Growers and packers of flower bulbs stack filled trays by hand, which is heavy and slow work in a short season. They need a palletizing robot arm that stands on its own pedestal and brings its own tray gripper. It takes trays from a conveyor and sets them down level, at any angle, on pallets anywhere round it. Neither arm nor tray may drop when power or air fails.

The buyer is a specialist robot maker whose dealers install and service the machine, so worn parts must come off with ordinary tools. It is a middle-priced product: price matters, but so does a season without a stop. The maker has machining, grinding, sheet-metal, welding and paint shops. It buys from gear cutters, forges, moulders, extruders, foundries (iron sections up to 60 mm) and makers of drives, bearings, pneumatics and electronics.

| Need | Target or limit |
|---|---|
| Volume | 300 a year |
| Payload, gripper included | 300 kg |
| Tray | 1,200 mm long, 780 mm wide inside its rim, 70 mm deep, up to 200 kg, carried under its short ends |
| Reach from swivel axis to tool axis | at least 2,800 mm |
| Tray's underside, 2,000 mm from the swivel axis | 250 to 2,200 mm above the floor |
| Half turn with full load | 3 s |
| Repeatability | ±1 mm |
| Pedestal's floor space | 1,900 mm square |
| Mass, complete | 2,500 kg |
| Supply | 400 V three-phase, 8 kW; air at 6 bar |
| Duty | 16 h a day in season |
| Sealing; safety | IP54; ISO 10218-1 |
| Tool face, for dealers' own grippers | 250 mm across, register 100 mm, twelve M12 on a 200 mm circle, 10 mm dowel at 80 mm |
| Mounting face, for existing plinths | eight M20 at (±320, ±270) and (±270, ±320) mm |

## Design

**Carrying 300 kg at arm's length**

1. *Load cases.* The worst hold is full payload at full reach. With an upper arm of 1,400 mm, the payload loads its drive with 300 × 9.81 × 1.40 = 4.1 kN m. With a lower arm of 1,250 mm, it loads that drive with 3.7 kN m, before the arm's own weight.

2. *An arm, not a gantry.* A gantry over the same circle would span 5.6 m, with posts far outside the 1.9 m floor space. I choose a swivel, a lower arm, an upper arm and a turning flange. Reach is greatest with the lower arm 85° forward and the upper arm 5.5° down: 270 + 1,250 sin 85° + 1,400 cos 5.5° + 250 = 3,159 mm.

3. *A pedestal 810 mm high.* At 2,000 mm out, the tray's underside reaches 2,675 mm. Without the pedestal it would stop at 1,865 mm, short of the target. Legs of 120 × 6 tube splay by 28° to feet 1.67 m apart over all.

**Keeping motors off the elbow and trays level**

4. *Upper arm driven from the shoulder.* A motor and reducer at the elbow weigh 88 kg and add 88 × 9.81 × 1.25 = 1.1 kN m to the lower arm's drive, nearly all its margin. Instead a 460 mm crank on the shoulder axis pulls the upper arm's tail through a curved link. Near the parallelogram's fold the link holds the upper arm's whole moment, 5.0 kN m: 5.0 / 0.46 / sin 15.5° = 41 kN. I allow 60 kN while moving, an estimate still to be tested.

5. *Closing that pull.* A crossed roller bearing, 160 × 295 mm, joins crank and lower arm beside the link, so the pull doesn't tilt the two shoulder reducers.

6. *Level by rods.* A powered tilt axis would hold 300 × 9.81 × 0.25 = 736 N m at the wrist, and its fault would tip the tray. Two rods and a lever at the elbow do it without a motor. The lower rod carries up to 736 / 0.116 = 6.3 kN from the payload. The upper rod, the longer one, is 50 × 4 square tube, whose Euler load is about 250 kN.

**Balancing the arm**

7. *Spring drum for the lower arm.* Unaided, its drive would hold about 8 kN m; the reducer is rated for 5.39. Three nested springs pull with 6 kN when the arm is upright and 22.5 kN when it is level. At a lever of 172 mm that gives 3.9 kN m with the arm level, and the drive holds about 4.2 at the worst lean.

8. *Counterweight for the upper arm.* 122 kg, 0.7 m behind the shoulder, takes off 0.84 kN m. The drive then holds about 4.2 kN m. The foundry pours sections to 60 mm, so the block is cored and filled with steel shot in resin.

**Drives**

9. All reducers are cycloidal, for low play and short overloads of 2.5 times their rating.

| Axis | Ratio | Rated / peak, N m | Speed | Motor speed |
|---|---|---|---|---|
| Swivel | 204 | 5,850 / 14,550 | 90°/s | 3,060 rpm |
| Lower arm | 193 | 5,390 / 13,470 | 100°/s | 3,217 rpm |
| Upper arm | 193 | 5,390 / 13,470 | 110°/s | 3,538 rpm |
| Flange | 95 | 890 / 2,190 | 195°/s | 3,101 rpm |

The motors run to 4,000 rpm, and each has a spring-applied brake.

10. *Hollow swivel and flange.* Cables need the middle, so the motors stand beside the axes. A swivel pinion meshing directly would put its motor 175 mm out, through the turret's wall. An idler moves it to 320 mm.

11. *A full turn with a hard stop.* A fixed dog and block would take their own width out of the turn. A lever that swings 40° either way stops the swivel at ±182°, outside its working ±180°.

**Castings, pivots and gripper**

12. Turret, lower arm, crank and curved link are ductile iron, for shock. Elbow casing, upper arm and wrist housing are aluminium A356-T6, as their weight acts far out. Ten M10 join the two upper castings; five in a row share about 375 × 9.81 × 1.12 / 0.168 = 25 kN.

13. The arm's passive pivots use opposed taper roller bearings, preloaded by shims, behind lip seals; the exceptions are the crossed rollers at the shoulder and a bronze bush in the balancer's eye. The elbow has two stub pins, which leaves an 88 mm slot for cables.

14. The gripper is a bolted frame of 45 mm aluminium profile. Its flat hooks reach from 6 to 24 mm outboard of the claw shafts, so the tray's weight keeps them shut. A sagging tray bears on their tips; if these lay 4 mm inboard, it would push them open with about 4 N m, and only trapped air would hold them. The hooks lie 115 mm below the shafts, so they stay shut while the tray's ends slope by less than 6 / 115 = 0.052, which is a sag of 5/16 × 1,172 × 0.052 = 19 mm. Fixed fingers leave 2 mm at each end of the tray. Hooks and fingers are long enough to keep its rim 22.5 mm below the frame, as bolt ends reach down 21 mm; 15 mm shorter, they would bring the bulbs up against the bolts.

**Making 300 a year**

- Sand casting for links, housings, drum and counterweight: the volume pays for patterns but not for dies. Seats are milled or bored afterwards.
- Turning for caps, pins and flanges; journals are hardened, tempered and ground.
- Gears hobbed from 16MnCr5, carburised, with ground bores.
- Laser-cut and folded sheet for covers and brackets; sawn tube and plate for pedestal and rods. Rod eyes are bored after welding, both in one set-up, so that welding can't spoil their spacing.
- Bought: motors, reducers, bearings, seals, cylinders, valve boxes, connectors and fan.

**Cables and air**

The harness rises through the 100 mm bore of the swivel tube, branches to the shoulder motors, and runs inside both arms to the wrist. Lengths that cross joints lie loose between ties. The gripper's lead passes the flange's 42 mm bore and unplugs inside the wrist, so it is changed alone.

**Assembly and service**

1. Weld the pedestal, mill its lands, paint and anchor it.
2. Fit swivel reducer and tube to the base; bolt the base down.
3. Add the centre gear, then the turret with its idler and stop lever, then the swivel motor.
4. Join lower arm and crank by their bearing, and lower them between the turret's cheeks. Push the reducers in from outside; add the motors.
5. Fit the upper arm, elbow pins, levelling lever, curved link and counterweight.
6. Mount the wrist, built on a bench, and both rods.
7. Hang the balancer. Pin its eye with the arm upright, while a jacking screw through the drum's rear opening pushes the rod out.
8. Mount the gripper, draw in the harness, fill with grease, close the covers and set the zeros.

**Check against the brief**

- Payload 300 kg: holding torques suffice (4.2 of 5.39 kN m on both arm drives); the structure is to be tested with overload.
- Tray: its size fits if the bulbs don't rise above the rim, and stay 23 mm below it at the four side guides; the hooks need about 20 mm of free room under its ends where it is set down; 200 kg leaves 40 kg spare with a gripper of about 60 kg; hooks to be tested. Whether full trays leave all this room is a question to the buyer.
- Reach: met, 3,159 mm.
- Tray heights: met, from 119 mm (arms at 70° and −77.4°) to 2,675 mm.
- Any bearing and tray angle: met in travel, ±180° and ±360°; the twisting of the cables is to be tested.
- Half turn: 2.0 s at full speed plus speeding up and braking; to be tested.
- Repeatability, duty, IP54 and the 8 kW over a cycle: to be tested. 400 V and 6 bar: met, as the motors are made for 400 V and each claw's cylinder gives its 294 N at 6 bar.
- Floor space: met, 1.67 m square.
- Mass: met, 2,230 kg estimated.
- Tool face: met, 250 mm across, with a 100 mm register, twelve M12 on a 200 mm circle and a 10 mm dowel hole at 80 mm. Mounting face: met, eight 22 mm holes for M20 at (±320, ±270) and (±270, ±320) mm.
- Power or air failure: a tray that sags less than 19 mm keeps the hooks shut by its own weight; missed with one that sags more, which only trapped air holds. How far full trays sag is a question to the buyer. Until it is answered this need stays open: trays that sag more call for a spring or latch on each claw that holds it shut without air, and the model has neither. The brakes' hold on the arm is to be tested. ISO 10218-1: missed by the swivel's stop as it is; the rest is to be tested.
- Service with ordinary tools: met, once the four threaded rods named below are added. The pressed pins of elbow, wrist, link and drum have M20 threads for a plain draw screw, which pulls through a tube set on the joint's outer face, with 4 mm packing in the gap behind. The link's pins sit tightest, 0.07 mm over their 62 mm bores: 72 MPa × 8,960 mm² × 0.2 = 129 kN, where a 12.9 screw bears 238 kN. An M12 would bear 82 kN, hardly more than the 79 kN of the drum's pins. The balancer's springs come off without a press: on a bench, with the pull rod unscrewed from behind, four M12 threaded rods 160 mm long replace every second screw in the drum's head. Once the other four screws are out, nuts on the rods let the head out by the 90 mm that takes the springs from 6 kN to nothing. The rods must be packed with the machine, and are still missing from its parts.
- Volume: the processes suit 300 a year. Price: not costed.

Trade-offs that I accept, except the swivel's stop as it is now and the hold on a tray that sags too far:

- The controller must limit the angle between both arms, or the parallelogram folds flat. Should it fail, buffers between the arms meet before that; a run into them at full speed is to be tested. With only the upper arm moving, the payload alone brings ½ × 300 × (1.40 × 1.92)² = 1.1 kJ; the castings, the motor and a moving lower arm can add to that. So what these 44 × 22 mm buffers absorb must be worked out first, and larger ones fitted if it is less than the whole.
- The swivel's stop is sized for the motor's peak torque; a run into it at full speed is untested. The payload alone brings ½ × 300 × (3.159 × 1.57)² = 3.7 kJ, so the stop needs a damper sized for the whole arm with the motor still driving, and a lever, pin and block that bear the damper's force; its stroke twists the cables further. The model below has none of this yet, and the stop holds up its release.
- The tray rests on only 14 mm of each hook, and on 12 mm at one end when it lies against the other end's fingers. Tips further inboard would give it more, but a smaller sag would then open them. Under a tray that sags more than 19 mm, the cylinder holds the hooks with 294 N × 45 mm = 13 N m, on air trapped by check valves; if that air leaks away, the tray falls, which the brief forbids.

design.py (build123d, millimetres) builds the pieces and their assembly, and ends with product, the parts list, where each made piece names the folder of its shop programs. Part 1 of 5:

FILE: design.py
"""Four-axis palletizing robot, 300 kg payload, on a welded pedestal, with a tray gripper.

Each link is built in a frame of its own: X forward, Y to the left, Z up, with the lower arm upright and the upper arm level.
"""

import math
from bisect import bisect
from collections import defaultdict, namedtuple
from contextlib import contextmanager
from functools import cache

from build123d import *


# ---------------------------------------------------------------- ways of modelling

FRONT, BACK, LEFT, RIGHT, UP, DOWN = (1, 0, 0), (-1, 0, 0), (0, 1, 0), (0, -1, 0), (0, 0, 1), (0, 0, -1)
G_EIGHTH, G_QUARTER = 9.728, 13.157  # pipe threads G1/8 and G1/4
PITCH = {3: 0.5, 4: 0.7, 5: 0.8, 6: 1, 8: 1.25, 10: 1.5, 12: 1.75, 16: 2, 20: 2.5, G_EIGHTH: 0.907, G_QUARTER: 1.337}
DRAFT = 1.5
LEAD_IN = 0.8  # chamfer at the mouth of each seat
STEP_LEAD_IN = (1, 1.73)  # across and along the 30 degree chamfer that leads a seal or O-ring into a deeper step
LIP = 3  # the shoulder that a seal is pressed against
PRESS = 0.07  # interference of ground pins in bored seats
K6 = 0.02  # interference of bearings on their pins and in their seats
SLIP = 0.05  # clearance of spigots, taken off the shaft
TOOLING_HOLE = 8.1  # holds a casting down on the table, and some take a tie bar afterwards

Holes = namedtuple("Holes", "places d depth kind", defaults=["drill"])  # kind: drill, tap, ream or flat
Seat = namedtuple("Seat", "place face steps blind", defaults=[False])  # a round machined face, and the (diameter, depth) of each step of its bore


def polar(radius, angle):
    return radius * math.cos(math.radians(angle)), radius * math.sin(math.radians(angle))


def on(way, x=0, y=0, z=0):
    """A place on a face that looks that way: its z points out of the metal."""
    return Plane((x, y, z), x_dir=LEFT if way in (FRONT, BACK) else FRONT, z_dir=way).location


def side(way, point, y):
    """A place on a left or right face, at a point of the side view."""
    return on(way, point[0], y, point[1])


def ring(place, radius, angles, z=0):
    return [place * Pos(*polar(radius, a), z) for a in angles]


def grid(place, across, high):
    return [place * Pos(i * across / 2, j * high / 2) for i in (-1, 1) for j in (-1, 1)]


def spaced(count, first=0):
    return [first + 360 * k / count for k in range(count)]


def outline(corners, inset=0):
    """A face through corners (u, v) or (u, v, radius), drawn in by inset."""
    points = [Vector(c[0], c[1]) for c in corners]
    hand = math.copysign(1, sum(a.cross(b).Z for a, b in zip(points, points[1:] + points[:1])))
    if hand < 0:
        return outline(corners[::-1], inset)
    arcs = []
    for k, corner in enumerate(corners):
        come, go = (points[k] - points[k - 1]).normalized(), (points[(k + 1) % len(points)] - points[k]).normalized()
        turn = math.atan2(come.cross(go).Z, come.dot(go))
        inward = Vector(UP).cross(come + go).normalized()
        tip = points[k] + inward * (inset / math.cos(turn / 2))
        radius = max(corner[2] - math.copysign(1, turn) * inset, 3) if len(corner) > 2 and corner[2] else 0
        leg, rise = radius * abs(math.tan(turn / 2)), math.copysign(radius / math.cos(turn / 2) - radius, turn)
        arcs.append((tip - come * leg, tip + inward * rise, tip + go * leg))
    edges = []
    for arc, following in zip(arcs, arcs[1:] + arcs[:1]):
        if arc[0] != arc[2]:
            edges.append(Edge.make_three_point_arc(*arc))
        edges.append(Edge.make_line(arc[2], following[0]))
    return Face(Wire(edges))


def eased(rows, step):
    """Rows at even steps of their first figure, on curves that pass through the given rows and never overshoot them."""
    rates = [[(v - u) / (b[0] - a[0]) for u, v in zip(a, b)] for a, b in zip(rows, rows[1:])]
    slopes = [rates[0], *([2 * p * q / (p + q) if p * q > 0 else 0 for p, q in zip(a, b)] for a, b in zip(rates, rates[1:])), rates[-1]]
    count, out = round((rows[-1][0] - rows[0][0]) / step), []
    for i in range(count + 1):
        at = rows[0][0] + (rows[-1][0] - rows[0][0]) * i / count
        k = min(bisect([r[0] for r in rows], at), len(rows) - 1) - 1
        h = rows[k + 1][0] - rows[k][0]
        t = (at - rows[k][0]) / h
        out.append([(1 + 2 * t) * (1 - t) ** 2 * a + t * (1 - t) ** 2 * h * p + t * t * (3 - 2 * t) * b + t * t * (t - 1) * h * q
                    for a, b, p, q in zip(rows[k], rows[k + 1], slopes[k], slopes[k + 1])])
    return out


def trunk(rows, along, parting=None, step=35):
    """A smooth limb along "X" or "Z" through rows (station, low, high, right, left, corner radius), drafted both ways from y = parting.
    With no step it runs straight from row to row, as a core does."""
    sections = []
    for at, u0, u1, y0, y1, r in eased(rows, step) if step else rows:
        if parting is None:
            corners = [(u0, y0, r), (u1, y0, r), (u1, y1, r), (u0, y1, r)]
        else:
            d0, d1 = (abs(y - parting) * math.tan(math.radians(DRAFT)) for y in (y0, y1))
            corners = [(u0, parting, 0), (u0 + d0, y0, r), (u1 - d0, y0, r), (u1, parting, 0), (u1 - d1, y1, r), (u0 + d1, y1, r)]
        if along == "X":
            sections.append(outline([(y, u, r) for u, y, r in corners]).moved(on(FRONT, x=at)))
        else:
            sections.append(outline(corners).moved(on(UP, z=at)))
    with BuildPart() as limb:
        loft(sections, ruled=not step)
    return limb.part


def slab(face, place, thickness, edge=0, draft=0):
    """A plate behind a place, with rounded edges; with draft it is widest at half its thickness."""
    with BuildPart() as plate:
        if draft:
            extrude(face.moved(Pos(0, 0, -thickness / 2)), thickness / 2, both=True, taper=draft)
        else:
            extrude(face, thickness, dir=DOWN)
        if edge:
            levels = plate.edges().group_by(Axis.Z)
            fillet(levels[0] + levels[-1], edge)
    return plate.part.moved(place)


def web(corners, y0, y1, edge=0, draft=0):
    """A plate whose outline lies in the side view."""
    return slab(outline(corners), on(RIGHT, y=y0), y1 - y0, edge, draft)


def deck(corners, z0, z1, edge=0):
    """A plate whose outline lies in the plan."""
    return slab(outline(corners), on(UP, z=z1), z1 - z0, edge)


def oblong(u0, u1, v0, v1, radius=0):
    return [(u0, v0, radius), (u1, v0, radius), (u1, v1, radius), (u0, v1, radius)]


def symmetric(corners):
    return corners + [(u, -v, *radius) for u, v, *radius in corners[::-1]]


def boss(place, radius, length, edge=0):
    """A cylinder behind a place; small edges are chamfered, large ones rounded."""
    with BuildPart() as hub:
        Cylinder(radius, length, align=(Align.CENTER, Align.CENTER, Align.MAX))
        rims = hub.edges().filter_by(GeomType.CIRCLE)
        if edge > 6:
            fillet(rims, edge)
        elif edge:
            chamfer(rims, 0.6 * edge)
    return hub.part.moved(place)


def chamfered(profile):
    """The corners (r, z) of a turned profile; a third figure is a chamfer."""
    points = []
    for k, (r, z, *size) in enumerate(profile):
        for other in (profile[k - 1], profile[(k + 1) % len(profile)]) if size else ():
            share = size[0] / math.dist((r, z), other[:2])
            points.append((r + (other[0] - r) * share, z + (other[1] - z) * share))
        if not size:
            points.append((r, z))
    return points


def half_section(profile):
    return Face(Wire.make_polygon([(r, 0, z) for r, z in chamfered(profile)]))


def drilled_depth(holes):
    """How deep the drill's full diameter goes."""
    return holes.depth + {"tap": 3 * PITCH.get(holes.d, 0), "ream": 0.5}.get(holes.kind, 0)


def drill_size(holes):
    return round(holes.d - {"tap": PITCH.get(holes.d, 0) - 0.01, "ream": 0.2 if holes.d <= 13 else 0.5}.get(holes.kind, 0), 1)


def drilled(holes):
    """The metal that a pattern of holes takes away."""
    core, deep = drill_size(holes) / 2, drilled_depth(holes)
    point = 0 if holes.kind == "flat" else core / math.tan(math.radians(59))
    profile = [(0, 0), (holes.d / 2, 0), (holes.d / 2, -holes.depth), (core, -holes.depth), (core, -deep), (0, -deep - point)]
    tool = Solid.revolve(half_section(list(dict.fromkeys(profile))), 360, Axis.Z)
    return [tool.moved(place) for place in holes.places]


def inner_mouths(seat):
    """The (diameter, depth) at which each deeper step of a seat begins, but for a mere lip."""
    return [(d, top) for (_, top), (d, depth) in zip(seat.steps, seat.steps[1:]) if depth - top > 3 * LIP]


def bored(seat):
    """The metal that a stepped bore with its lead-ins takes away."""
    mouth = seat.steps[0][0] / 2 + LEAD_IN
    profile, top = [(0, 1), (mouth + 1, 1)], LEAD_IN
    for d, depth in seat.steps:
        start = [(d / 2 + STEP_LEAD_IN[0], -top), (d / 2, -top - STEP_LEAD_IN[1])] if (d, top) in inner_mouths(seat) else [(d / 2, -top)]
        profile, top = profile + [*start, (d / 2, -depth)], depth
    return Solid.revolve(half_section(profile + [(0, -top)]), 360, Axis.Z).moved(seat.place)


def drill(*patterns, seats=()):
    """Cuts patterns of holes, and seats, into the piece that is being built."""
    tools = [tool for holes in patterns for tool in drilled(holes)] + [bored(seat) for seat in seats if seat.steps]
    if tools:
        add(tools, mode=Mode.SUBTRACT)


def turned(profile, *patterns):
    with BuildPart() as piece:
        revolve(half_section(profile), Axis.Z)
        drill(*patterns)
    return piece.part


def machined(skin, core, seats, patterns):
    with BuildPart() as casting:
        add(skin)
        if core:
            add(core, mode=Mode.SUBTRACT)
        drill(*patterns, seats=seats)
    return casting.part


# ---------------------------------------------------------------- skeleton

PEDESTAL_HEIGHT = 810
SHOULDER_AT = (270, 880)
LOWER_ARM, UPPER_ARM = 1250, 1400
FLANGE_AHEAD, FLANGE_BELOW = 250, 300
CRANK_PIN = polar(460, 175)  # from the shoulder on the crank, from the elbow on the tail
REAR_PIN = polar(340, 155)  # lower levelling rod, from shoulder and elbow
FRONT_PIN = polar(560, 38)  # upper levelling rod, from elbow and wrist
EYE_PIN = (-180, 0)  # the balancer's pin on the lower arm
TRUNNION_BEHIND = 600
LINK_Y, BALANCER_Y, UPPER_ROD_Y, LOWER_ROD_Y = -95, 152, 167, 352
ANCHOR_AT = (SHOULDER_AT[0] + REAR_PIN[0], SHOULDER_AT[1] + REAR_PIN[1])
TRUNNION_AT = (SHOULDER_AT[0] - TRUNNION_BEHIND, SHOULDER_AT[1])

POSE = {"S": 42, "L": 24.3, "U": -56.5, "T": -42}
LIMITS = {"S": (-180, 180), "L": (-45, 90), "U": (-120, 15.5), "T": (-360, 360)}

# ---------------------------------------------------------------- pivots: bearings, seals and seats

Pivot = namedtuple("Pivot", "name bearing bore od width cup seal_d seal_od seal_w wall seat radius screw circle")
ROD_PIVOT = Pivot("Rod", "32008", 40, 68, 19, 14.5, 50, 62, 7, 76, 64, 56, 6, 46)
FORK_PIVOT = Pivot("Fork", "30210", 50, 90, 21.75, 17, 60, 80, 8, 40, 28, 63, 6, 54)
ELBOW_PIVOT = Pivot("Elbow", "30214", 70, 125, 26.25, 21, 80, 100, 10, 58, 44, 88, 10, 75)
# The rods tilt the lever by up to 920 N m. Its bearings stand back to back, their load centres 64 apart: 16 kN on each, of 116 static
LEVER_PIVOT = Pivot("Lever", "32011", 55, 90, 23, 17.5, 75, 95, 10, 100, 40, 60, 6, 52)
GAP = 4  # between the faces of two links
EYE_WIDTH, EYE_BORE, EYE_RADIUS = 36, 40, 46
ROD_REACH = ROD_PIVOT.wall + GAP + EYE_WIDTH / 2  # from a rod's middle to the capped face of its boss
LINK_THICK = 44
LINK_FORK = LINK_THICK / 2 + GAP + FORK_PIVOT.wall
LINK_EARS = [side(LEFT, CRANK_PIN, LINK_Y + LINK_FORK), side(RIGHT, CRANK_PIN, LINK_Y - LINK_FORK)]
ELBOW_HUB, WRIST_HUB, DRUM_HUB = 102, 118, 155  # half widths over the hubs that carry the pins


def pivot_seat(pivot, place):
    tight = PRESS if pivot is ELBOW_PIVOT else K6  # the elbow's seats are too wide to bore, and scatter more
    return Seat(place, 2 * pivot.radius, [(pivot.od - tight, pivot.seat), (pivot.seal_od, pivot.wall - LIP), (pivot.seal_od - 2 * LIP, pivot.wall + 0.5)])


def cap_holes(pivot, *places):
    return Holes([p for place in places for p in ring(place, pivot.circle, spaced(4, 45))], pivot.screw, 2 * pivot.screw + 3, "tap")


def both_sides(point, half, middle=0):
    return [side(LEFT, point, middle + half), side(RIGHT, point, middle - half)]


# ---------------------------------------------------------------- drives: reducers, gears and motors

Servo = namedtuple("Servo", "name square spigot circle screw shaft shaft_length key stator brake length")
BIG_SERVO = Servo("Axis", 180, 114.3, 100, 12, 32, 40, 10, 195, 255, 290)  # flange 180: spigot 114.3, four holes on 200; a short shaft to order
SMALL_SERVO = Servo("Wrist", 130, 110, 72.5, 8, 22, 28, 6, 120, 165, 198)  # flange 130: spigot 110, four holes on 145; a short shaft to order

# Shoulder reducers, along z from the carrier's face toward the motor
CARRIER_LEFT, CARRIER_RIGHT = 205, -238
RV_CARRIER, RV_PILOT, RV_FLANGE, RV_CIRCLE = 150, 170, 197, 184  # radii
RV_RECESS, CHEEK_INSIDE, RV_SEAT, RV_BACK, RV_MOTOR = 6, 15, 55, 100, 135
RV_CASE_ANGLES = spaced(24, 7.5)
RV_CARRIER_CIRCLE, RV_CARRIER_ANGLES = 115, [gap + a for gap in spaced(3, 60) for a in (-21, -7, 7, 21)]
RV_MODULE, INPUT_TEETH, SPUR_TEETH, RV_PINS = 2, 18, 54, 64

# A crossed roller bearing joins the lower arm's foot to the crank, 38 from the curved link's plane. The link's 60 kN close through it
# (80 kN with their moment, of 173 static), and the two reducers carry the arm between them
FOOT_BEARING, FOOT_BEARING_Y, FOOT_BEARING_SINK = (160, 295, 35), -151, 10.8
FOOT_BEARING_CIRCLES, FOOT_BEARING_ANGLES = (92, 135), spaced(12, 15)  # the screws of the inner and the outer ring
SPACER_D, SPACER_THICK = 212, 10

# Swivel reducer and its gear train, heights above the mounting face
S_FACE, S_SEAT, S_TOP, S_GEAR, S_CEILING, S_FLOOR, S_PAD = 183, 283, 330, 347, 378, 400, 500
S_CARRIER, S_PILOT, S_FLANGE, S_CIRCLE, S_TUBE = 185, 205, 242, 224, 55  # radii
S_CARRIER_CIRCLE, S_CARRIER_ANGLES = 125, [group + a for group in spaced(3) for a in (-28, 0, 28)]
S_CASE_ANGLES = [*range(-60, 181, 20), 210, 230]
S_MODULE, S_PINION_TEETH, S_IDLER_TEETH, S_GEAR_TEETH, S_RATIO, S_BEARING = 2.5, 20, 58, 120, 33, -100
S_IDLER_AT = polar(S_MODULE * (S_GEAR_TEETH + S_IDLER_TEETH) / 2, S_BEARING)
S_MOTOR_AT = polar(S_MODULE * (S_GEAR_TEETH + 2 * S_IDLER_TEETH + S_PINION_TEETH) / 2, S_BEARING)
Straight = namedtuple("Straight", "bore od width track roller count rib")  # a cylindrical roller bearing; rib: its inner ring's one flange
IDLER_BEARING = Straight(20, 47, 14, 26.5, 7.5, 11, 29.7)  # two NJ 204, 28 kN each, under 7 kN together at the motor's peak
PINION_BEARING = Straight(25, 52, 15, 31.5, 7.5, 13, 0)  # NU 205, 32 kN, under the pinion's teeth: it takes 3.1 of their 3.7 kN
PINION_BEARING_LEVEL, PINION_CAP_RADIUS, PINION_CAP_CIRCLE = 320, 42, 35

# Flange reducer and its gears, heights above the wrist pivot
T_FACE, T_SEAT, T_TOP, T_GEAR, T_CEILING, T_FLOOR, T_PAD = -270, -200, -190, -178, -152, -132, -125
T_CARRIER, T_PILOT, T_FLANGE, T_CIRCLE, T_TUBE = 90, 100, 125, 113, 25  # radii
T_CARRIER_CIRCLE, T_CARRIER_ANGLES = 78, [group + a for group in spaced(3, 60) for a in (-30, -10, 10, 30)]
T_MODULE, T_PINION_TEETH, T_GEAR_TEETH, T_RATIO = 1.5, 38, 98, 36
T_MOTOR_AT = (FLANGE_AHEAD, -T_MODULE * (T_PINION_TEETH + T_GEAR_TEETH) / 2)


def motor_holes(servo, place):
    return Holes(ring(place, servo.circle, spaced(4, 45)), servo.screw, 2 * servo.screw + 1, "tap")


def carrier_seat(place):
    return Seat(place * Pos(0, 0, RV_RECESS), 2 * RV_CARRIER + 36, [(2 * RV_CARRIER, RV_RECESS)])


def carrier_holes(place):
    return Holes(ring(place, RV_CARRIER_CIRCLE, RV_CARRIER_ANGLES), 16, 27, "tap")


def spot_faced(places, d, depth, kind, face, proud=6):
    """Holes in a cast face, and the flats round them."""
    return [Holes([p * Pos(0, 0, proud) for p in places], face, proud, "flat"), Holes(places, d, depth, kind)]


# ---------------------------------------------------------------- end stops, just beyond the controller's limits

# Two lugs inside each cheek carry a buffer, and two dogs on the lower arm and on the crank meet them
OVERRUN, STOP_RADIUS, DOG_FACE, BUFFER_HEIGHT = 1.5, 222, 45, 22
STOP_BEARINGS = {1: 226.5, -1: -45}  # where a dog stands at its buffer when the link has turned back (1) or forward (-1)
STOP_YS = {"L": 196, "U": -224}
# The swivel's lever swings aside at the base's block until its heel lies on the turret, so it stops either way at 182 degrees
STOP_PIVOT, STOP_SWING, STOP_PIN_D, STOP_SHANK = on(UP, 335, 0, 320), 40, 30, 25


def stop_seat(axis, way):
    return side(LEFT, SHOULDER_AT, STOP_YS[axis]) * Rot(90, -STOP_BEARINGS[way], 0) * on((0, 0, -way), STOP_RADIUS, 0, way * (DOG_FACE + BUFFER_HEIGHT))


def stop_dogs(back, forward, y0, y1):
    """The dogs of a link that may turn so many degrees each way."""
    tip = STOP_RADIUS + 20
    return [web([(150, way * DOG_FACE), (tip, way * DOG_FACE, 6), (tip, 0, 14), (140, -way * 55)], y0, y1, 3).moved(Rot(0, way * (turn + OVERRUN) - STOP_BEARINGS[way], 0))
            for way, turn in ((1, back), (-1, forward))]


# ---------------------------------------------------------------- base

CORNERS = [(1, 1), (-1, 1), (-1, -1), (1, -1)]
BASE_HALF, BASE_PLATE, BASE_RELIEF, BASE_DRUM, BASE_ROOF, BASE_PAD = 360, 40, 4, 245, 145, 64
BOX_BACK, BOX_FRONT, BOX_HALF, BOX_TOP, TUNNEL_TOP = -520, -392, 122, 316, 150
PANEL_MIDDLE = on(BACK, BOX_BACK, 0, 163) * Rot(0, 0, 180)  # x to the viewer's right, y up
PANEL_SCREWS = [(i * 111, v) for i in (-1, 1) for v in (-140, -47, 47, 140)]
BASE_BOLTS = [on(UP, i * x, j * y, BASE_PLATE - 2) for i, j in CORNERS for x, y in ((320, 270), (270, 320))]
BASE_DOWELS = [on(UP, 220, j * 300, BASE_PLATE) for j in (-1, 1)]
BASE_FOOT, LIFTING_PAD, LIFTING_SCREWS = 280, 240, [(258, 222), (222, 258)]
BASE_SEATS = [Seat(on(UP, z=S_FACE + RV_RECESS), 2 * BASE_DRUM, [(2 * S_CARRIER, RV_RECESS), (180, S_FACE + RV_RECESS - BASE_ROOF + 1)]),
              *[Seat(on(UP, i * LIFTING_PAD, j * LIFTING_PAD, BASE_PAD), 92, []) for i, j in CORNERS],
              *[Seat(on(DOWN, i * BASE_FOOT, j * BASE_FOOT), 150, []) for i, j in CORNERS]]
BASE_CARRIER_SCREWS = [p * Rot(180, 0, 0) for p in ring(on(UP), S_CARRIER_CIRCLE, S_CARRIER_ANGLES, BASE_ROOF + 2)]
BASE_TIE = (-308, 62)
BASE_EARTH = on(BACK, -BASE_HALF - 4, 245, 21)
ZERO_BLOCK_AT, ZERO_BLOCK_SCREWS, BOX_ROOF = on(UP, -460, 0, BOX_TOP), (56, 32), 24
TUNNEL = (BOX_HALF - 22, 24, TUNNEL_TOP - 15)  # half width, floor and roof
BASE_HOLES = [*spot_faced(BASE_BOLTS, 22, 42, "drill", 40), *spot_faced(BASE_CARRIER_SCREWS, 22, 40, "drill", 36),
              Holes(BASE_DOWELS, 12, 42, "ream"), Holes([BASE_EARTH], 6, 14, "tap"),
              Holes([on(UP, i * x, j * y, BASE_PAD) for i, j in CORNERS for x, y in LIFTING_SCREWS], 16, 32, "tap"),
              Holes([PANEL_MIDDLE * Pos(p) for p in PANEL_SCREWS], 6, 14, "tap"), Holes(grid(ZERO_BLOCK_AT, *ZERO_BLOCK_SCREWS), 12, BOX_ROOF + 4, "tap"),
              Holes(both_sides(BASE_TIE, BOX_HALF), TOOLING_HOLE, 25),
              Holes([on(UP, i * 120, j * 270, BASE_PLATE) for i, j in CORNERS], TOOLING_HOLE, 42)]


@cache
def base_skin():
    quarter = [(BASE_HALF - 30, 0, 320), (BASE_HALF - 62, 135, 40), (BASE_HALF, 220, 30), (BASE_HALF, BASE_HALF, 25), (220, BASE_HALF, 30), (135, BASE_HALF - 62, 40)]
    plan = [(x * c - y * s, x * s + y * c, r) for c, s in ((1, 0), (0, 1), (-1, 0), (0, -1)) for x, y, r in quarter]
    with BuildPart() as base:
        extrude(outline(plan).moved(on(UP, z=BASE_RELIEF)), BASE_PLATE - BASE_RELIEF, taper=DRAFT)
        fillet(base.edges().group_by(Axis.Z)[-1], 5)
        with BuildSketch(Plane.XY.offset(BASE_PLATE)):
            Circle(BASE_DRUM + 3)
        extrude(amount=S_FACE + RV_RECESS - BASE_PLATE, taper=DRAFT)
        with BuildSketch(Plane.XY.offset(BASE_PLATE)):
            with GridLocations(2 * LIFTING_PAD, 2 * LIFTING_PAD, 2, 2):
                Circle(46)
        extrude(amount=BASE_PAD - BASE_PLATE, taper=3)
        fillet([e for e in base.edges().filter_by_position(Axis.Z, BASE_PLATE - 0.1, BASE_PLATE + 0.1) if e.is_closed], 6)
        with BuildSketch(Plane.XY.offset(BASE_RELIEF)):
            with GridLocations(2 * BASE_FOOT, 2 * BASE_FOOT, 2, 2):
                Circle(74)
        extrude(amount=-BASE_RELIEF)
        add(web([(BOX_BACK, 8), (-190, 8), (-190, TUNNEL_TOP), (BOX_FRONT, TUNNEL_TOP, 15), (BOX_FRONT, BOX_TOP, 12), (BOX_BACK, BOX_TOP)], -BOX_HALF, BOX_HALF, 3))
        add(boss(BASE_EARTH, 12, 10))
    return base.part


@cache
def base_core():
    """The room under the reducer, with its ribs, and the cable tunnel"""
    with BuildPart() as core:
        add(boss(on(UP, z=BASE_ROOF), BASE_DRUM - 24, BASE_ROOF + 20, 14))
        for angle in (60, 300, 14, -14, 106, -106):
            add(web([(150, BASE_ROOF + 9), (150, BASE_ROOF - 12, 10), (215, 15, 10), (240, 15), (240, BASE_ROOF + 9)], -8, 8, 3).moved(Rot(0, 0, angle)), mode=Mode.SUBTRACT)
        half, floor, roof = TUNNEL
        add(web([(BOX_BACK - 20, floor), (-165, floor), (-165, roof), (BOX_FRONT - 15, roof, 28), (BOX_FRONT - 15, BOX_TOP - BOX_ROOF, 12), (BOX_BACK - 20, BOX_TOP - BOX_ROOF)], -half, half, 8))
    return core.part


def make_base():
    return machined(base_skin(), base_core(), BASE_SEATS, BASE_HOLES)


# ---------------------------------------------------------------- turret

RIM_RADIUS, RIM_TOP, CHEEK_RADIUS, TUB_TOP = 360, 316, 215, 890
TUB_LOW = [(285, -300, 190), (285, 295, 185), (85, 295, 40), (20, 303, 40), (-305, 303, 280), (-305, -50, 25), (-130, -50, 60), (60, -200, 40), (60, -300, 24)]
TUB_HIGH = [(390, -326, 45), (390, 298, 45), (110, 298, 45), (40, 345, 45), (-405, 345, 45), (-405, -44, 25), (-130, -44, 60), (60, -200, 40), (60, -326, 24)]
TUB_ROWS = [(300, 0), (430, 0), (470, 0.09), (520, 0.3), (640, 0.8), (690, 0.95), (730, 1), (780, 1), (TUB_TOP, 1)]  # height, share of the flare
ROOM_LOW = [(257, -243, 155), (257, 240, 182), (62, 240, 20), (0, 283, 40), (-285, 283, 260), (-285, -31, 6), (-123, -31, 80), (88, -195, 60), (88, -243, 10)]
ROOM_HIGH = [(346, -264, 20), (334, 236, 20), (76, 236, 20), (-2, 313, 40), (-373, 313, 13), (-373, -12, 6), (-118, -12, 90), (90, -188, 70), (90, -264, 10)]
ROOM_ROWS = [(300, 0), (452, 0), (650, 0.85), (715, 1), (TUB_TOP, 1)]
CHEEKS = [side(LEFT, SHOULDER_AT, CARRIER_LEFT), side(RIGHT, SHOULDER_AT, CARRIER_RIGHT)]
TRUNNION_EARS = both_sides(TRUNNION_AT, DRUM_HUB + GAP + FORK_PIVOT.wall, BALANCER_Y)
TRUNNION_RADIUS = 73
ANCHOR_BOSS = side(LEFT, ANCHOR_AT, LOWER_ROD_Y + ROD_REACH)
S_MOTOR_PAD = on(UP, *S_MOTOR_AT, S_PAD)
S_PAD_HALF, S_LAND_HALF, S_PAD_THICK = 100, 90, 30
SHROUD_SCREWS = [on(RIGHT, S_MOTOR_AT[0] + x, S_MOTOR_AT[1] - S_PAD_HALF, S_PAD - 15) for x in (-45, 45)]
EYE_BOLT_AT, SWIVEL_DOG_AT = on(UP, -458, -35, 699), on(UP, -272, -195, 397)
SIDE_BOSSES = [side(LEFT, (-165, 655), 356), side(LEFT, (-165, 740), 352), side(LEFT, (120, 652), 322)]
TURRET_POST = on(UP, 88, 26, S_FLOOR - 1)
TURRET_PLUGS = [on(UP, *polar(170, a), S_FLOOR - 1) for a in (120, -140)]
IDLER_POST_HOLE, IDLER_ROOF, IDLER_POST_D = on(DOWN, *S_IDLER_AT, S_SEAT), S_FLOOR + 12, 25
PINION_CAP_FACE = on(DOWN, *S_MOTOR_AT, S_SEAT)
STOP_SEATS = [stop_seat(axis, way) for axis in STOP_YS for way in STOP_BEARINGS]
STOP_UNDERSIDE = on(DOWN, STOP_PIVOT.position.X, 0, S_SEAT)
RIM_PADS = [Rot(0, 0, a) * on(UP, 326, 0, RIM_TOP + 8) for a in (-133, -24, 24)]  # for dogs that cut the swivel's range down
TURRET_SEATS = [Seat(on(DOWN, z=S_SEAT), 2 * S_FLANGE + 12, [(2 * S_PILOT, S_TOP - S_SEAT + 1)]),
                Seat(on(DOWN, z=S_CEILING - 2), 0, [(2 * S_TUBE + 20, S_FLOOR - S_CEILING + 3)]),
                Seat(S_MOTOR_PAD, 0, [(BIG_SERVO.spigot, 8)]),
                *[Seat(c * Pos(0, 0, RV_BACK), 2 * CHEEK_RADIUS, [(2 * RV_FLANGE + 2, RV_BACK - RV_SEAT), (2 * RV_PILOT, RV_BACK - CHEEK_INSIDE + 1)]) for c in CHEEKS],
                *[pivot_seat(FORK_PIVOT, ear)._replace(face=2 * TRUNNION_RADIUS) for ear in TRUNNION_EARS], pivot_seat(ROD_PIVOT, ANCHOR_BOSS),
                Seat(PINION_CAP_FACE, 2 * PINION_CAP_RADIUS + 4, [(PINION_BEARING.od - K6, PINION_BEARING_LEVEL + PINION_BEARING.width - S_SEAT), (PINION_BEARING.od - 2 * LIP, 59)])]
TURRET_CASE_SCREWS = ring(on(UP), S_CIRCLE, S_CASE_ANGLES, S_FLOOR - 2)
TURRET_BOLT_CIRCLES = [Holes([p for c in CHEEKS for p in ring(c, RV_CIRCLE, RV_CASE_ANGLES, RV_SEAT)], 12, 28, "tap"),
                       cap_holes(FORK_PIVOT, *TRUNNION_EARS), cap_holes(ROD_PIVOT, ANCHOR_BOSS)]
TURRET_HOLES = [*spot_faced(TURRET_CASE_SCREWS, 13.5, 120, "drill", 22), motor_holes(BIG_SERVO, S_MOTOR_PAD)._replace(depth=S_PAD_THICK + 4),
                Holes([IDLER_POST_HOLE], IDLER_POST_D, IDLER_ROOF - S_SEAT + 2, "ream"), Holes(ring(PINION_CAP_FACE, PINION_CAP_CIRCLE, spaced(4, 45)), 6, 15, "tap"),
                Holes(STOP_SEATS, 8, 18, "tap"), Holes([STOP_UNDERSIDE], STOP_SHANK, 40, "ream"),
                Holes(SHROUD_SCREWS, 6, 14, "tap"), *spot_faced([EYE_BOLT_AT], 20, 34, "tap", 42), *spot_faced([SWIVEL_DOG_AT], 12, 24, "tap", 46),
                Holes(SIDE_BOSSES, 12, 16, "tap"), *spot_faced([TURRET_POST], 10, 26, "tap", 20), *spot_faced(TURRET_PLUGS, G_EIGHTH, 26, "tap", 20),
                Holes([on(UP, *polar(347, a), RIM_TOP) for a in (-120, -160, 64)], TOOLING_HOLE, 40)]


def tub(inside):
    """The turret's wall flares from a round foot to the cheeks and the balancer's cradle."""
    sections, plans = [], (ROOM_LOW, ROOM_HIGH) if inside else (TUB_LOW, TUB_HIGH)
    for z, flare in ROOM_ROWS if inside else eased(TUB_ROWS, 37):
        plan = [[a + (b - a) * flare for a, b in zip(low, high)] for low, high in zip(*plans)]
        sections.append(outline(plan).moved(on(UP, z=z)))
    with BuildPart() as body:
        loft(sections, ruled=inside)
    return body.part


@cache
def turret_skin():
    with BuildPart() as turret:
        add(tub(False))
        # The bracket of the lower rod's anchor
        shelf = [(32, 322, 8), (32, 447, 16), (-150, 447, 30), (-262, 322, 4)]
        loft([outline(c).moved(on(UP, z=z)) for c, z in (([(25, 322, 8), (25, 340, 6), (-100, 340, 20), (-130, 322, 2)], 745), (shelf, 858), (shelf, TUB_TOP + 2))], ruled=True)
        add(tub(True), mode=Mode.SUBTRACT)
        add(web([(30, 875), (14, 1035, 20), (-86, 1040, 20), (-140, 875)], 378, 444, 8))
        pockets = [slab(outline([(300, 770), (330, 778, 10), (412, 864, 4), (300, 864)]), on(FRONT, x=8), 140),
                   web([(6, 898, 12), (0, 962, 12), (-84, 962, 12), (-104, 898, 12)], 410, 470, 6),
                   web([(104, 500, 16), (170, 500, 30), (285, 656, 16), (104, 656, 16)], -350, -302, 6),
                   *[slab(outline(oblong(-70, 70, -24, 24)), seat * Pos(0, 0, 78), 80) for seat in STOP_SEATS[1::2]]]
        # Cut down at the front for the lower arm, at the back for the balancer, on the right for the crank
        openings = [slab(outline([(-266, 950), (-266, 660, 60), (238, 660, 120), (238, 950)]), on(FRONT, x=450), 195),
                    slab(outline([(-8, 950), (-8, 560, 20), (255, 560, 70), (309, 700, 100), (309, 950)]), on(FRONT, x=-275), 200),
                    web([(-262, 950), (-262, 760, 60), (-170, 520, 50), (-70, 520, 60), (40, 660, 40), (135, 660, 10), (135, 950)], -266, 20)]
        # Cable windows under the cheeks, and the hand hole at the back
        windows = [*[web([(190, 590, 22), (248, 590, 22), (262, 650, 20), (190, 650, 20)], y, y + 160) for y in (-380, 215)],
                   slab(outline(oblong(-148, 148, RIM_TOP + 8, 438, 10)), Rot(0, 0, 131) * on(FRONT, x=360), 135)]
        add(pockets + openings + windows + [boss(cheek * Pos(0, 0, RV_BACK + 70), CHEEK_RADIUS + 3, 75) for cheek in CHEEKS], mode=Mode.SUBTRACT)
        # Rim, gear case and the swivel motor's tower
        floor = [boss(on(UP, z=RIM_TOP), RIM_RADIUS, RIM_TOP - S_SEAT - 3, 4), boss(on(UP, z=S_FLOOR), S_FLANGE + 5, S_FLOOR - S_SEAT, 2),
                 boss(on(UP, *S_IDLER_AT, IDLER_ROOF), 98, 110, 6), boss(on(UP, *S_MOTOR_AT, S_PAD - 10), 70, 195, 6),
                 *[slab(outline(oblong(-half, half, -half, half, 14)), S_MOTOR_PAD * Pos(0, 0, -z), thick) for half, z, thick in ((S_PAD_HALF, 2, S_PAD_THICK - 2), (S_LAND_HALF, 0, 4))],
                 boss(PINION_CAP_FACE, PINION_CAP_RADIUS + 2, 20, 1.5), boss(STOP_PIVOT, 36, STOP_PIVOT.position.Z - S_SEAT, 2),
                 *[slab(outline(oblong(-22, 22, -32, 32, 8)), place, 14, 2) for place in RIM_PADS]]
        # Gussets before the cheeks and under the motor's pad, the rib that carries the eye bolt, two ribs down the left wall, and the lugs of the buffers
        ribs = [*[web([(275, 550), (362, 620, 60), (462, 784), (275, 784)], y, y + 46, 8) for y in (242, -316)],
                *[web([(60, 335), (112, 440, 30), (112, 480), (60, 480)], -8, 8, 3).moved(Pos(S_MOTOR_AT) * Rot(0, 0, a)) for a in (-58, -122)],
                web([(-290, 395), (-494, 625, 30), (-494, 700, 10), (-380, 700), (-290, 520)], -60, -14, 7),
                *[slab(outline([(285, 405), (y0, 410, 6), (y1, top, 6), (y1 - 24, top + 8)]), on(FRONT, x=x), 16, 4) for x, y0, y1, top in ((128, 298, 314, 640), (30, 307, 352, 715))],
                *[slab(outline(oblong(-26, 26, -52, 52, 8)), Pos(0, math.copysign(28, seat.position.Y), 0) * seat, 38, 4) for seat in STOP_SEATS],
                deck([(-302, -30), (-302, -228, 20), (-235, -228, 20), (-205, -110), (-235, -30)], 356, S_FLOOR - 2.5, 4)]
        bosses = [*[boss(cheek * Pos(0, 0, RV_BACK), CHEEK_RADIUS, RV_BACK - CHEEK_INSIDE, 6) for cheek in CHEEKS],
                  *[boss(ear, TRUNNION_RADIUS, FORK_PIVOT.wall, 1.5) for ear in TRUNNION_EARS],
                  boss(ANCHOR_BOSS, ROD_PIVOT.radius, ROD_PIVOT.wall, 2), *[boss(place, 23, 36, 3) for place in SIDE_BOSSES]]
        add(floor + ribs + bosses)
        # A pocket in the eye bolt's rib, and a notch in the motor's pad for the key of the idler's screw
        add([web([(-368, 525, 8), (-462, 632, 14), (-462, 655, 8), (-415, 655, 8)], -80, -48, 4),
             deck(oblong(-12, 12, -5.5, 30, 8), S_PAD - S_PAD_THICK - 1, S_PAD + 1).moved(Pos(S_IDLER_AT))], mode=Mode.SUBTRACT)
    return turret.part


@cache
def turret_core():
    """The grease room round centre gear, idler and pinion"""
    with BuildPart() as core:
        add(boss(on(UP, z=S_CEILING), S_PILOT - 2, 115, 6))
        add(boss(on(UP, z=S_CEILING + 10), 79, 12), mode=Mode.SUBTRACT)
        for start, half, z0, z1 in ((85, 81, S_GEAR - 6, S_CEILING - 2), (90, 42, S_TOP + 3, S_CEILING + 3)):  # for the idler's rim and hub
            add(deck(oblong(start, math.hypot(*S_IDLER_AT) + half, -half, half, half - 3), z0, z1, 3).moved(Rot(0, 0, S_BEARING)))
        add(boss(on(UP, *S_MOTOR_AT, S_PAD + 20), 52, S_PAD + 26 - S_GEAR, 6))
    return core.part


def make_turret():
    return machined(turret_skin(), turret_core(), TURRET_SEATS, TURRET_BOLT_CIRCLES + TURRET_HOLES)


# ---------------------------------------------------------------- lower arm

LOWER_ROWS = [(0, -100, 118, -138, 168, 24), (120, -58, 136, -142, 174, 24), (230, -38, 145, -142, 170, 24), (340, -35, 145, -134, 148, 22), (385, -30, 143, -129, 138, 22),
              (450, -14, 140, -123, 126, 20), (500, -24, 140, -120, 121, 20), (545, -38, 140, -120, 120, 20), (715, -38, 140, -120, 120, 20), (785, -20, 140, -120, 120, 20),
              (860, -35, 140, -120, 120, 20), (900, -35, 140, -121, 121, 18), (1010, -35, 140, -134, 134, 16), (1100, -38, 124, -150, 150, 14), (1170, -52, 100, -158, 158, 12),
              (LOWER_ARM, -78, 78, -160, 160, 12)]
LOWER_ROOM = [(0, -72, 90, -120, 138, 14), (120, -30, 110, -126, 144, 14), (230, -18, 127, -127, 150, 14), (340, -19, 130, -119, 132, 14), (450, 2, 125, -108, 111, 14),
              (545, -19, 125, -105, 105, 14), (715, -19, 123, -105, 105, 14), (785, -4, 104, -103, 103, 14), (860, -19, 83, -100, 100, 14), (1125, -22, 11, -98, 98, 12)]
FOOT_RADIUS, FOOT_RIGHT, FORK_FLOOR = 135, -146, 1100
FOOT_FACE = on(LEFT, y=CARRIER_LEFT)
FOOT_END, FOOT_RING, FOOT_RING_LENGTH = on(RIGHT, y=FOOT_RIGHT), 164, 66  # the housing of the crossed roller bearing
FOOT_BEARING_DEPTH = FOOT_BEARING_Y + FOOT_BEARING[2] - FOOT_RIGHT
ELBOW_EARS = both_sides((0, LOWER_ARM), ELBOW_HUB + GAP + ELBOW_PIVOT.wall)
BALANCER_EYE_WIDTH, EYE_PIN_D, EYE_LUG = 48, 40, 32
EYE_PIN_FACE = side(RIGHT, EYE_PIN, BALANCER_Y - BALANCER_EYE_WIDTH / 2 - 2 - EYE_LUG)
EYE_PIN_CIRCLE, EYE_PIN_ANGLES = 28, (-60, 60)
ELBOW_NIPPLES = [ear * on(BACK, -ELBOW_PIVOT.radius - 2, 0, 3.5 - ELBOW_PIVOT.seat) for ear in ELBOW_EARS]
LOWER_PAD = on(BACK, -44, -20, 1022)
COVER_SIZE, COVER_SCREWS, COVER_WINDOW, COVER_THICK = 146, 122, 96, 3
LOWER_COVER = on(BACK, -40, 0, 635)
LOWER_BUFFERS = [on(BACK, -42, -75, 978), on(BACK, -42, -89, 275)]
LOWER_TIES = [(70, 560), (55, 850)]
LOWER_SEATS = [carrier_seat(FOOT_FACE), *[pivot_seat(ELBOW_PIVOT, ear) for ear in ELBOW_EARS],
               Seat(side(LEFT, EYE_PIN, CARRIER_LEFT + RV_RECESS), 76, [(EYE_PIN_D, EYE_LUG + 2)]),
               Seat(FOOT_END, 2 * FOOT_RING, [(FOOT_BEARING[1] + SLIP, FOOT_BEARING_DEPTH), (244, FOOT_BEARING_DEPTH + 5)])]
FAR_LUG = Holes([EYE_PIN_FACE], EYE_PIN_D, EYE_LUG + 1, "flat")  # bored in line with the near one
LOWER_HOLES = [carrier_holes(FOOT_FACE), cap_holes(ELBOW_PIVOT, *ELBOW_EARS), Holes(grid(LOWER_COVER, COVER_SCREWS, COVER_SCREWS), 6, 12, "tap"),
               Holes(LOWER_BUFFERS, 8, 28, "tap"), Holes([LOWER_PAD], 12, 14, "tap"), Holes(ELBOW_NIPPLES, 6, 31, "tap"),
               Holes(ring(FOOT_END, FOOT_BEARING_CIRCLES[1], FOOT_BEARING_ANGLES, -FOOT_BEARING_DEPTH), 10, 24, "tap"),
               Holes(ring(EYE_PIN_FACE, EYE_PIN_CIRCLE, EYE_PIN_ANGLES), 6, 15, "tap"), Holes([place for p in LOWER_TIES for place in both_sides(p, 122)], TOOLING_HOLE, 28)]


def cover_pad(place):
    half = COVER_SIZE / 2 + 3
    return slab(outline(oblong(-half, half, -half, half, 16)), place, 12)


def cover_window(place):
    half = COVER_WINDOW / 2
    return slab(outline(oblong(-half, half, -half, half, 18)), place * Pos(0, 0, 10), 45)


@cache
def lower_arm_skin():
    flange = FOOT_FACE * Pos(0, 0, RV_RECESS)
    lug = [(-95, -85), (EYE_PIN[0] - 38, -30, 34), (EYE_PIN[0] - 38, 30, 34), (-95, 85)]
    with BuildPart() as arm:
        add(trunk(LOWER_ROWS, "Z", 0, 28))
        foot = [boss(FOOT_FACE, FOOT_RADIUS, CARRIER_LEFT - FOOT_RIGHT - 20), boss(flange, RV_CARRIER + 17, EYE_LUG + 1, 2), boss(FOOT_END, FOOT_RING, FOOT_RING_LENGTH, 5),
                *stop_dogs(-LIMITS["L"][0], LIMITS["L"][1], flange.position.Y - EYE_LUG + 1, flange.position.Y - 4)]
        lugs = [*[web(lug, y, y + EYE_LUG - 3, 4) for y in (EYE_PIN_FACE.position.Y + 2, flange.position.Y - EYE_LUG)],
                boss(EYE_PIN_FACE, 35, EYE_LUG), boss(side(LEFT, EYE_PIN, flange.position.Y), 35, EYE_LUG + 1)]
        ears = [boss(ear, ELBOW_PIVOT.radius, ELBOW_PIVOT.wall + 5, 2) for ear in ELBOW_EARS]
        pads = [cover_pad(LOWER_COVER), slab(outline(oblong(-28, 28, -42, 30, 5)), LOWER_PAD, 16, 2), *[boss(place, 27, 16, 3) for place in LOWER_BUFFERS],
                *[boss(place, 9, 8, 1.5) for place in ELBOW_NIPPLES]]
        add(foot + lugs + ears + pads)
    return arm.part


@cache
def lower_arm_core():
    half = ELBOW_HUB + GAP
    with BuildPart() as core:
        add(trunk(LOWER_ROOM, "Z", step=0))
        add(boss(FOOT_END, FOOT_RING - 4, FOOT_RING_LENGTH, 5), mode=Mode.SUBTRACT)
        add([boss(on(LEFT, y=CARRIER_LEFT - 42), FOOT_RADIUS - 28, 330, 6), boss(FOOT_END * Pos(0, 0, -FOOT_BEARING_DEPTH - 4), 123, 6)])
        add(web([(-160, 70), (-160, -160), (170, -160), (170, 105), (0, 105)], -48, 48, 20))  # cable slot in the foot
        add(cover_window(LOWER_COVER))
        # The fork, and the scoop that the folded upper arm lies in
        add(web([(-110, FORK_FLOOR), (34, FORK_FLOOR, 8), (150, 675), (165, 675), (165, 1360), (-110, 1360)], -half, half, 4))
    return core.part


def make_lower_arm():
    return machined(lower_arm_skin(), lower_arm_core(), LOWER_SEATS, [*LOWER_HOLES, FAR_LUG])


# ---------------------------------------------------------------- crank, counterweight and curved link

CRANK_FACE = on(RIGHT, y=CARRIER_RIGHT)
WEIGHT_SEAT = on(BACK, -562, -288, -92)
WEIGHT_PAD, WEIGHT_PAD_THICK, WEIGHT_SCREWS = (236, 176), 30, (160, 124)
WEIGHT_HOLD_DOWNS = [Pos(0, v) for v in (-66, 66)]
SPACER_FACE, CRANK_HUB, SPACER_COUNTERBORE = on(LEFT, y=FOOT_BEARING_Y - SPACER_THICK), 122, 11
SPACER_SCREWS = ring(CRANK_FACE, FOOT_BEARING_CIRCLES[0], FOOT_BEARING_ANGLES)
SPACER_COUNTERBORES = Holes(SPACER_SCREWS, 20, SPACER_COUNTERBORE, "flat")
CRANK_SEATS = [carrier_seat(CRANK_FACE), *[pivot_seat(FORK_PIVOT, ear) for ear in LINK_EARS], Seat(WEIGHT_SEAT, 290, []),
               Seat(SPACER_FACE * Pos(0, 0, 7), 2 * CRANK_HUB, [(SPACER_D, 7)])]
CRANK_WEIGHT_SCREWS = [p * Pos(0, 0, 1 - WEIGHT_PAD_THICK) * Rot(180, 0, 0) for p in grid(WEIGHT_SEAT * Pos(-16, 0), *WEIGHT_SCREWS)]
CRANK_HOLES = [carrier_holes(CRANK_FACE), cap_holes(FORK_PIVOT, *LINK_EARS), *spot_faced(CRANK_WEIGHT_SCREWS, 17.5, 34, "drill", 28),
               Holes(SPACER_SCREWS, 11, SPACER_FACE.position.Y - CARRIER_RIGHT + 1),
               Holes([WEIGHT_SEAT * p * Pos(0, 0, 3) for p in WEIGHT_HOLD_DOWNS], TOOLING_HOLE, 36),
               Holes([side(LEFT, p, y) for p, y in ((polar(178, 50), -193), (polar(178, -50), -193), ((-442, -140), -155))], TOOLING_HOLE, 52)]


def weight_pad(place, thickness):
    u, v = WEIGHT_PAD[0] / 2, WEIGHT_PAD[1] / 2
    return slab(outline(oblong(-u, u, -v, v, 14)), place, thickness)


@cache
def crank_skin():
    finger = [(CRANK_PIN[0], CRANK_PIN[1] + 58), (-400, 84, 60), (-292, -6, 40), (-185, -6, 12), (-185, -90, 20), (-330, -76, 100), (CRANK_PIN[0], CRANK_PIN[1] - 58)]
    left, right = (ear.position.Y for ear in LINK_EARS)
    with BuildPart() as crank:
        add(boss(CRANK_FACE * Pos(0, 0, RV_RECESS), RV_CARRIER + 17, 20))
        add(boss(CRANK_FACE, 192, 44, 8))
        add([boss(CRANK_SEATS[4].place, CRANK_HUB, 50, 2), *stop_dogs(LIMITS["U"][1], -LIMITS["U"][0], CARRIER_RIGHT + 1, -201)])
        add(web([(-40, 150, 30), (-40, -160, 30), (-250, -96, 200), (-408, -72, 20), (-420, -170, 12), (-464, -170, 12), (-484, -156, 20), (-550, -168), (-550, -22), (-400, -30, 40), (-260, 36, 200)],
                -204, -156, 8))
        add(web(finger, left - FORK_PIVOT.wall + 2, left - 3, 7))
        add(web(finger, right + 2, right + FORK_PIVOT.wall - 2, 7))
        add(web(oblong(-296, -190, -72, -10, 10), right - 4, left - 12))
        add(web([(-400, 10), (-515, 20), (-545, -40, 10), (-520, -90, 30), (-380, -60, 10)], right + 3, right + 30, 6))
        for ear in LINK_EARS:
            add(boss(ear, FORK_PIVOT.radius, FORK_PIVOT.wall, 1.5))
        add(weight_pad(WEIGHT_SEAT, WEIGHT_PAD_THICK))
        pockets = [boss(SPACER_FACE * Pos(0, 0, 20), 72, 60, 10), web([(-130, -45, 100), (-130, 40, 100), (-76, 112, 8), (-174, 58, 12), (-174, -94, 12), (-66, -128, 8)], -192, -140, 6),
                   web([(-205, 28, 10), (-345, -36, 7), (-345, -54, 7), (-205, -76, 12)], -225, -192, 4),
                   web([(-388, 44, 10), (-306, -26, 10), (-232, -26, 8), (-232, -64, 8), (-322, -56, 30), (-388, -26, 10)], left - 12, left + 20, 4)]
        add(pockets, mode=Mode.SUBTRACT)
    return crank.part


def make_crank():
    return machined(crank_skin(), None, CRANK_SEATS, [*CRANK_HOLES, SPACER_COUNTERBORES])


WEIGHT_ROWS = [(-872, -10, 66, -235, -186, 20), (-858, -66, 78, -280, -176, 26), (-825, -128, 80, -350, -174, 30), (-745, -174, 83, -454, -172, 36),
               (-700, -184, 85, -466, -171, 38), (-640, -192, 87, -468, -169, 38), (-615, -190, 84, -458, -170, 36), (-598, -176, 66, -425, -182, 28)]
# The foundry pours walls to 60, so the block is cored; steel shot bound in resin fills the room, and it weighs 122 kg of a solid one's 132
WEIGHT_ROOM = [(-812, -40, 24, -275, -226, 20), (-770, -108, 28, -365, -224, 25), (-720, -128, 32, -408, -222, 25), (-652, -136, 34, -414, -220, 25)]
WEIGHT_NECK, FILLING_SKIN, FILLING_LEVEL = (-72, 62, -42, 42, 25), 0.15, -5  # the resin's film on the iron, and the filling's top under the pad
WEIGHT_FACE = WEIGHT_SEAT * Rot(180, 0, 0)
WEIGHT_SEATS = [Seat(WEIGHT_FACE, 290, [])]
WEIGHT_HOLES = [Holes(grid(WEIGHT_FACE * Pos(-16, 0), *WEIGHT_SCREWS), 16, 36, "tap"), Holes([WEIGHT_FACE * p for p in WEIGHT_HOLD_DOWNS], TOOLING_HOLE, 24)]


@cache
def counterweight_skin():
    with BuildPart() as weight:
        add(trunk(WEIGHT_ROWS, "X", step=12))
        add(weight_pad(WEIGHT_FACE, 60))
        add(slab(outline(oblong(-30, 30, -34, 34, 6)), on(DOWN, -655, -246, -195), 16, 2))  # the foundry's number pad
    return weight.part


def counterweight_core(top=15, inset=0):
    def narrowed(u0, u1, v0, v1, r):
        return u0 + inset, u1 - inset, v0 + inset, v1 - inset, r - inset

    with BuildPart() as core:
        add(trunk([(x, *narrowed(*row)) for x, *row in WEIGHT_ROOM], "X", step=0))
        add(slab(outline(oblong(*narrowed(*WEIGHT_NECK))), WEIGHT_FACE * Pos(0, 0, top), top + 105))
    return core.part


def make_counterweight():
    return machined(counterweight_skin(), counterweight_core(), WEIGHT_SEATS, WEIGHT_HOLES)

def make_weight_filling():
    return counterweight_core(FILLING_LEVEL, FILLING_SKIN)


LINK_OUTLINE = [(78, -22, 55), (-22, -78, 55), (-256, 335, 260), (-256, 925, 260), (-18, LOWER_ARM + 78, 55), (76, LOWER_ARM + 26, 55), (-2, 1090, 100), (-48, 1030, 60),
                (-48, 925, 60), (-108, 840, 80), (-108, 345, 220)]
LINK_BORE, LINK_LAND = 62, LINK_THICK / 2 + 1
LINK_SEATS = [Seat(side(LEFT, (0, z), LINK_LAND), 80, [(LINK_BORE, LINK_THICK + 1.5)]) for z in (0, LOWER_ARM)]
LINK_HOLES = [Holes([side(LEFT, p, LINK_THICK / 2) for p in ((-236, 630), (-42, 75))], TOOLING_HOLE, LINK_THICK + 2)]
LINK_SLING_HOLE = (-110, 955)


@cache
def curved_link_skin():
    with BuildPart() as link:
        add(web(LINK_OUTLINE, -LINK_THICK / 2, LINK_THICK / 2, 6, DRAFT))
        for seat in LINK_SEATS:
            with Locations(seat.place):
                Cone(39, 38, 4, align=(Align.CENTER, Align.CENTER, Align.MAX))
        waist = half_section([(0, 1), (26, 1), (24, -LINK_THICK / 2), (26, -LINK_THICK - 1), (0, -LINK_THICK - 1)])
        add(Solid.revolve(waist, 360, Axis.Z).moved(side(LEFT, LINK_SLING_HOLE, LINK_THICK / 2)), mode=Mode.SUBTRACT)
    return link.part


def make_curved_link():
    return machined(curved_link_skin(), None, LINK_SEATS, LINK_HOLES)


# ---------------------------------------------------------------- upper arm: elbow casing with its tail, and the beam

CASING_HALF, CASING_PARTING, ARM_JOINT, JOINT_MIDDLE, ARM_FLANGE = 96, -60, 280, 99, 22
JOINT_OUTLINE = oblong(-CASING_HALF + 1, CASING_HALF - 1, 1, 197, 12)
CASING_ROWS = [(CRANK_PIN[0], -16, 98, -158, -32, 12), (-380, 2, 128, -158, -30, 14), (-300, 14, 160, -146, 30, 16), (-220, 22, 186, -122, 80, 18), (-150, 22, 198, -102, 95, 18),
               (-80, 8, 198, -CASING_HALF, CASING_HALF, 18), (100, 0, 198, -CASING_HALF, CASING_HALF, 16), (ARM_JOINT, 0, 198, -CASING_HALF, CASING_HALF, 12)]
CASING_ROOM = [(-285, 34, 146, -122, 20, 14), (-220, 39, 168, -104, 61, 14), (-150, 39, 181, -85, 78, 14), (-80, 27, 181, -80, 80, 14), (200, 20, 181, -80, 80, 14),
               (245, 42, 152, -70, 70, 14), (ARM_JOINT + 15, 42, 150, -70, 70, 14)]
TAIL_ROOMS = [[(-362, 28, 116, -55, -38, 6), (-275, 34, 147, -55, 24, 12)], [(-368, 94, 118, -140, -46, 8), (-275, 50, 148, -121, 10, 12)]]
JOINT_SCREWS = [(y, z) for z in (14, 182) for y in (-68, -34, 0, 34, 68)]
JOINT_DOWELS = [(-83, 100), (83, 100)]
CASING_COVER = on(RIGHT, 175, -CASING_HALF - 2, 100)
CASING_TIE, ARM_TIE = (80, 150), (1232, 38)
# Six M12 draw each elbow pin's foot onto the floor of its seat with 300 kN: the joint stays shut to 3.4 kN m, and the link asks 1.8
ELBOW_FOOT, ELBOW_FOOT_DEPTH, ELBOW_PIN_CIRCLE = 92, 15, 23
ELBOW_HUBS = both_sides((0, 0), ELBOW_HUB)
CASING_PADS = [on(UP, x, y, 201) for x in (-112, 112) for y in (-60, 60)]  # these and the side's holes take the user's equipment
TAIL_PAD = on(DOWN, -270, -96, 13)
CASING_SEATS = [*[Seat(p, 170, [(ELBOW_FOOT, ELBOW_FOOT_DEPTH)], True) for p in ELBOW_HUBS], *[pivot_seat(FORK_PIVOT, ear) for ear in LINK_EARS]]
CASING_HOLES = [cap_holes(FORK_PIVOT, *LINK_EARS), Holes([on(FRONT, ARM_JOINT, *p) for p in JOINT_SCREWS], 10, 28, "tap"),
                Holes([p for hub in ELBOW_HUBS for p in ring(hub, ELBOW_PIN_CIRCLE, spaced(6), -ELBOW_FOOT_DEPTH)], 12, 32, "tap"),
                Holes([*CASING_PADS, TAIL_PAD], 8, 10, "tap"), Holes([side(LEFT, (215, z), CASING_HALF) for z in (60, 90)], 6, 9, "tap"),
                Holes([on(FRONT, ARM_JOINT, *p) for p in JOINT_DOWELS], 8, 13, "ream"), Holes(grid(CASING_COVER, COVER_SCREWS, COVER_SCREWS), 6, 11, "tap"),
                Holes(both_sides(CASING_TIE, 100) + both_sides((-110, 110), 100), TOOLING_HOLE, 28)]


@cache
def elbow_casing_skin():
    with BuildPart() as casing:
        add(trunk(CASING_ROWS, "X", CASING_PARTING, 28))
        add([boss(on(LEFT, y=ELBOW_HUB), 85, 2 * ELBOW_HUB, 3), boss(LINK_EARS[0], FORK_PIVOT.radius, 2 * LINK_FORK, 1.5), cover_pad(CASING_COVER),
             *[boss(place, 13, 14, 2) for place in [*CASING_PADS, TAIL_PAD]]])
    return casing.part


@cache
def elbow_casing_core():
    slot = LINK_THICK / 2 + GAP
    with BuildPart() as core:
        add([trunk(room, "X", step=0) for room in [CASING_ROOM, *TAIL_ROOMS]])
        add(boss(ELBOW_HUBS[0], 60, 2 * ELBOW_HUB), mode=Mode.SUBTRACT)
        add(web(oblong(-100, 100, -110, 70, 20), -44, 44, 8))  # the cables cross the elbow between the hubs
        add(cover_window(CASING_COVER))
        add(web([(-540, -40), (-296, -40), (-306, 40, 30), (-385, 85, 30), (-400, 150), (-540, 150)], LINK_Y - slot, LINK_Y + slot, 4))
    return core.part


def make_elbow_casing():
    return machined(elbow_casing_skin(), elbow_casing_core(), CASING_SEATS, CASING_HOLES)


ARM_ROWS = [(ARM_JOINT + 10, 29, 166, -91, 91, 16), (440, 27, 166, -88, 88, 16), (600, 22, 152, -84, 84, 16), (740, 4, 136, -81, 81, 16), (810, -26, 128, -79, 79, 16),
            (1060, -32, 98, -73, 73, 16), (1130, -36, 90, -73, 73, 16), (1220, -50, 78, -92, 92, 16), (1320, -60, 66, -113, 113, 14), (UPPER_ARM, -58, 58, -115, 115, 12)]
ARM_ROOM = [(ARM_JOINT - 15, 42, 150, -70, 70, 12), (440, 42, 151, -73, 73, 10), (600, 37, 137, -70, 70, 10), (740, 20, 121, -67, 67, 10), (810, -9, 113, -65, 65, 10),
            (1060, -17, 83, -59, 59, 10), (1130, -21, 75, -58, 58, 10), (1220, -34, 63, -72, 72, 10), (1290, -40, 54, -76, 76, 10), (1345, -36, 42, -46, 46, 10)]
ARM_BUFFER = on(DOWN, 470, -20, 21)
ARM_STRIPS = [(570, 160), (1070, 102)]
ARM_PADS = [on(UP, x, y, z) for x, z in ARM_STRIPS for y in (-46, 46)]
ARM_DRAINS = Holes([on(DOWN, x, y, z) for (x, _), z in zip(ARM_STRIPS, (20, -35)) for y in (-46, 46)], TOOLING_HOLE, 24)  # under the pads' threads
ARM_SEATS = [Seat(p, 126, [(FORK_PIVOT.bore, 67)]) for p in both_sides((UPPER_ARM, 0), WRIST_HUB)]
ARM_JOINT_SCREWS = [on(FRONT, ARM_JOINT + ARM_FLANGE, *p) for p in JOINT_SCREWS]
ARM_LANDS = [(3, 27), (169, 195)]  # from and to: a milled strip under each row of washers
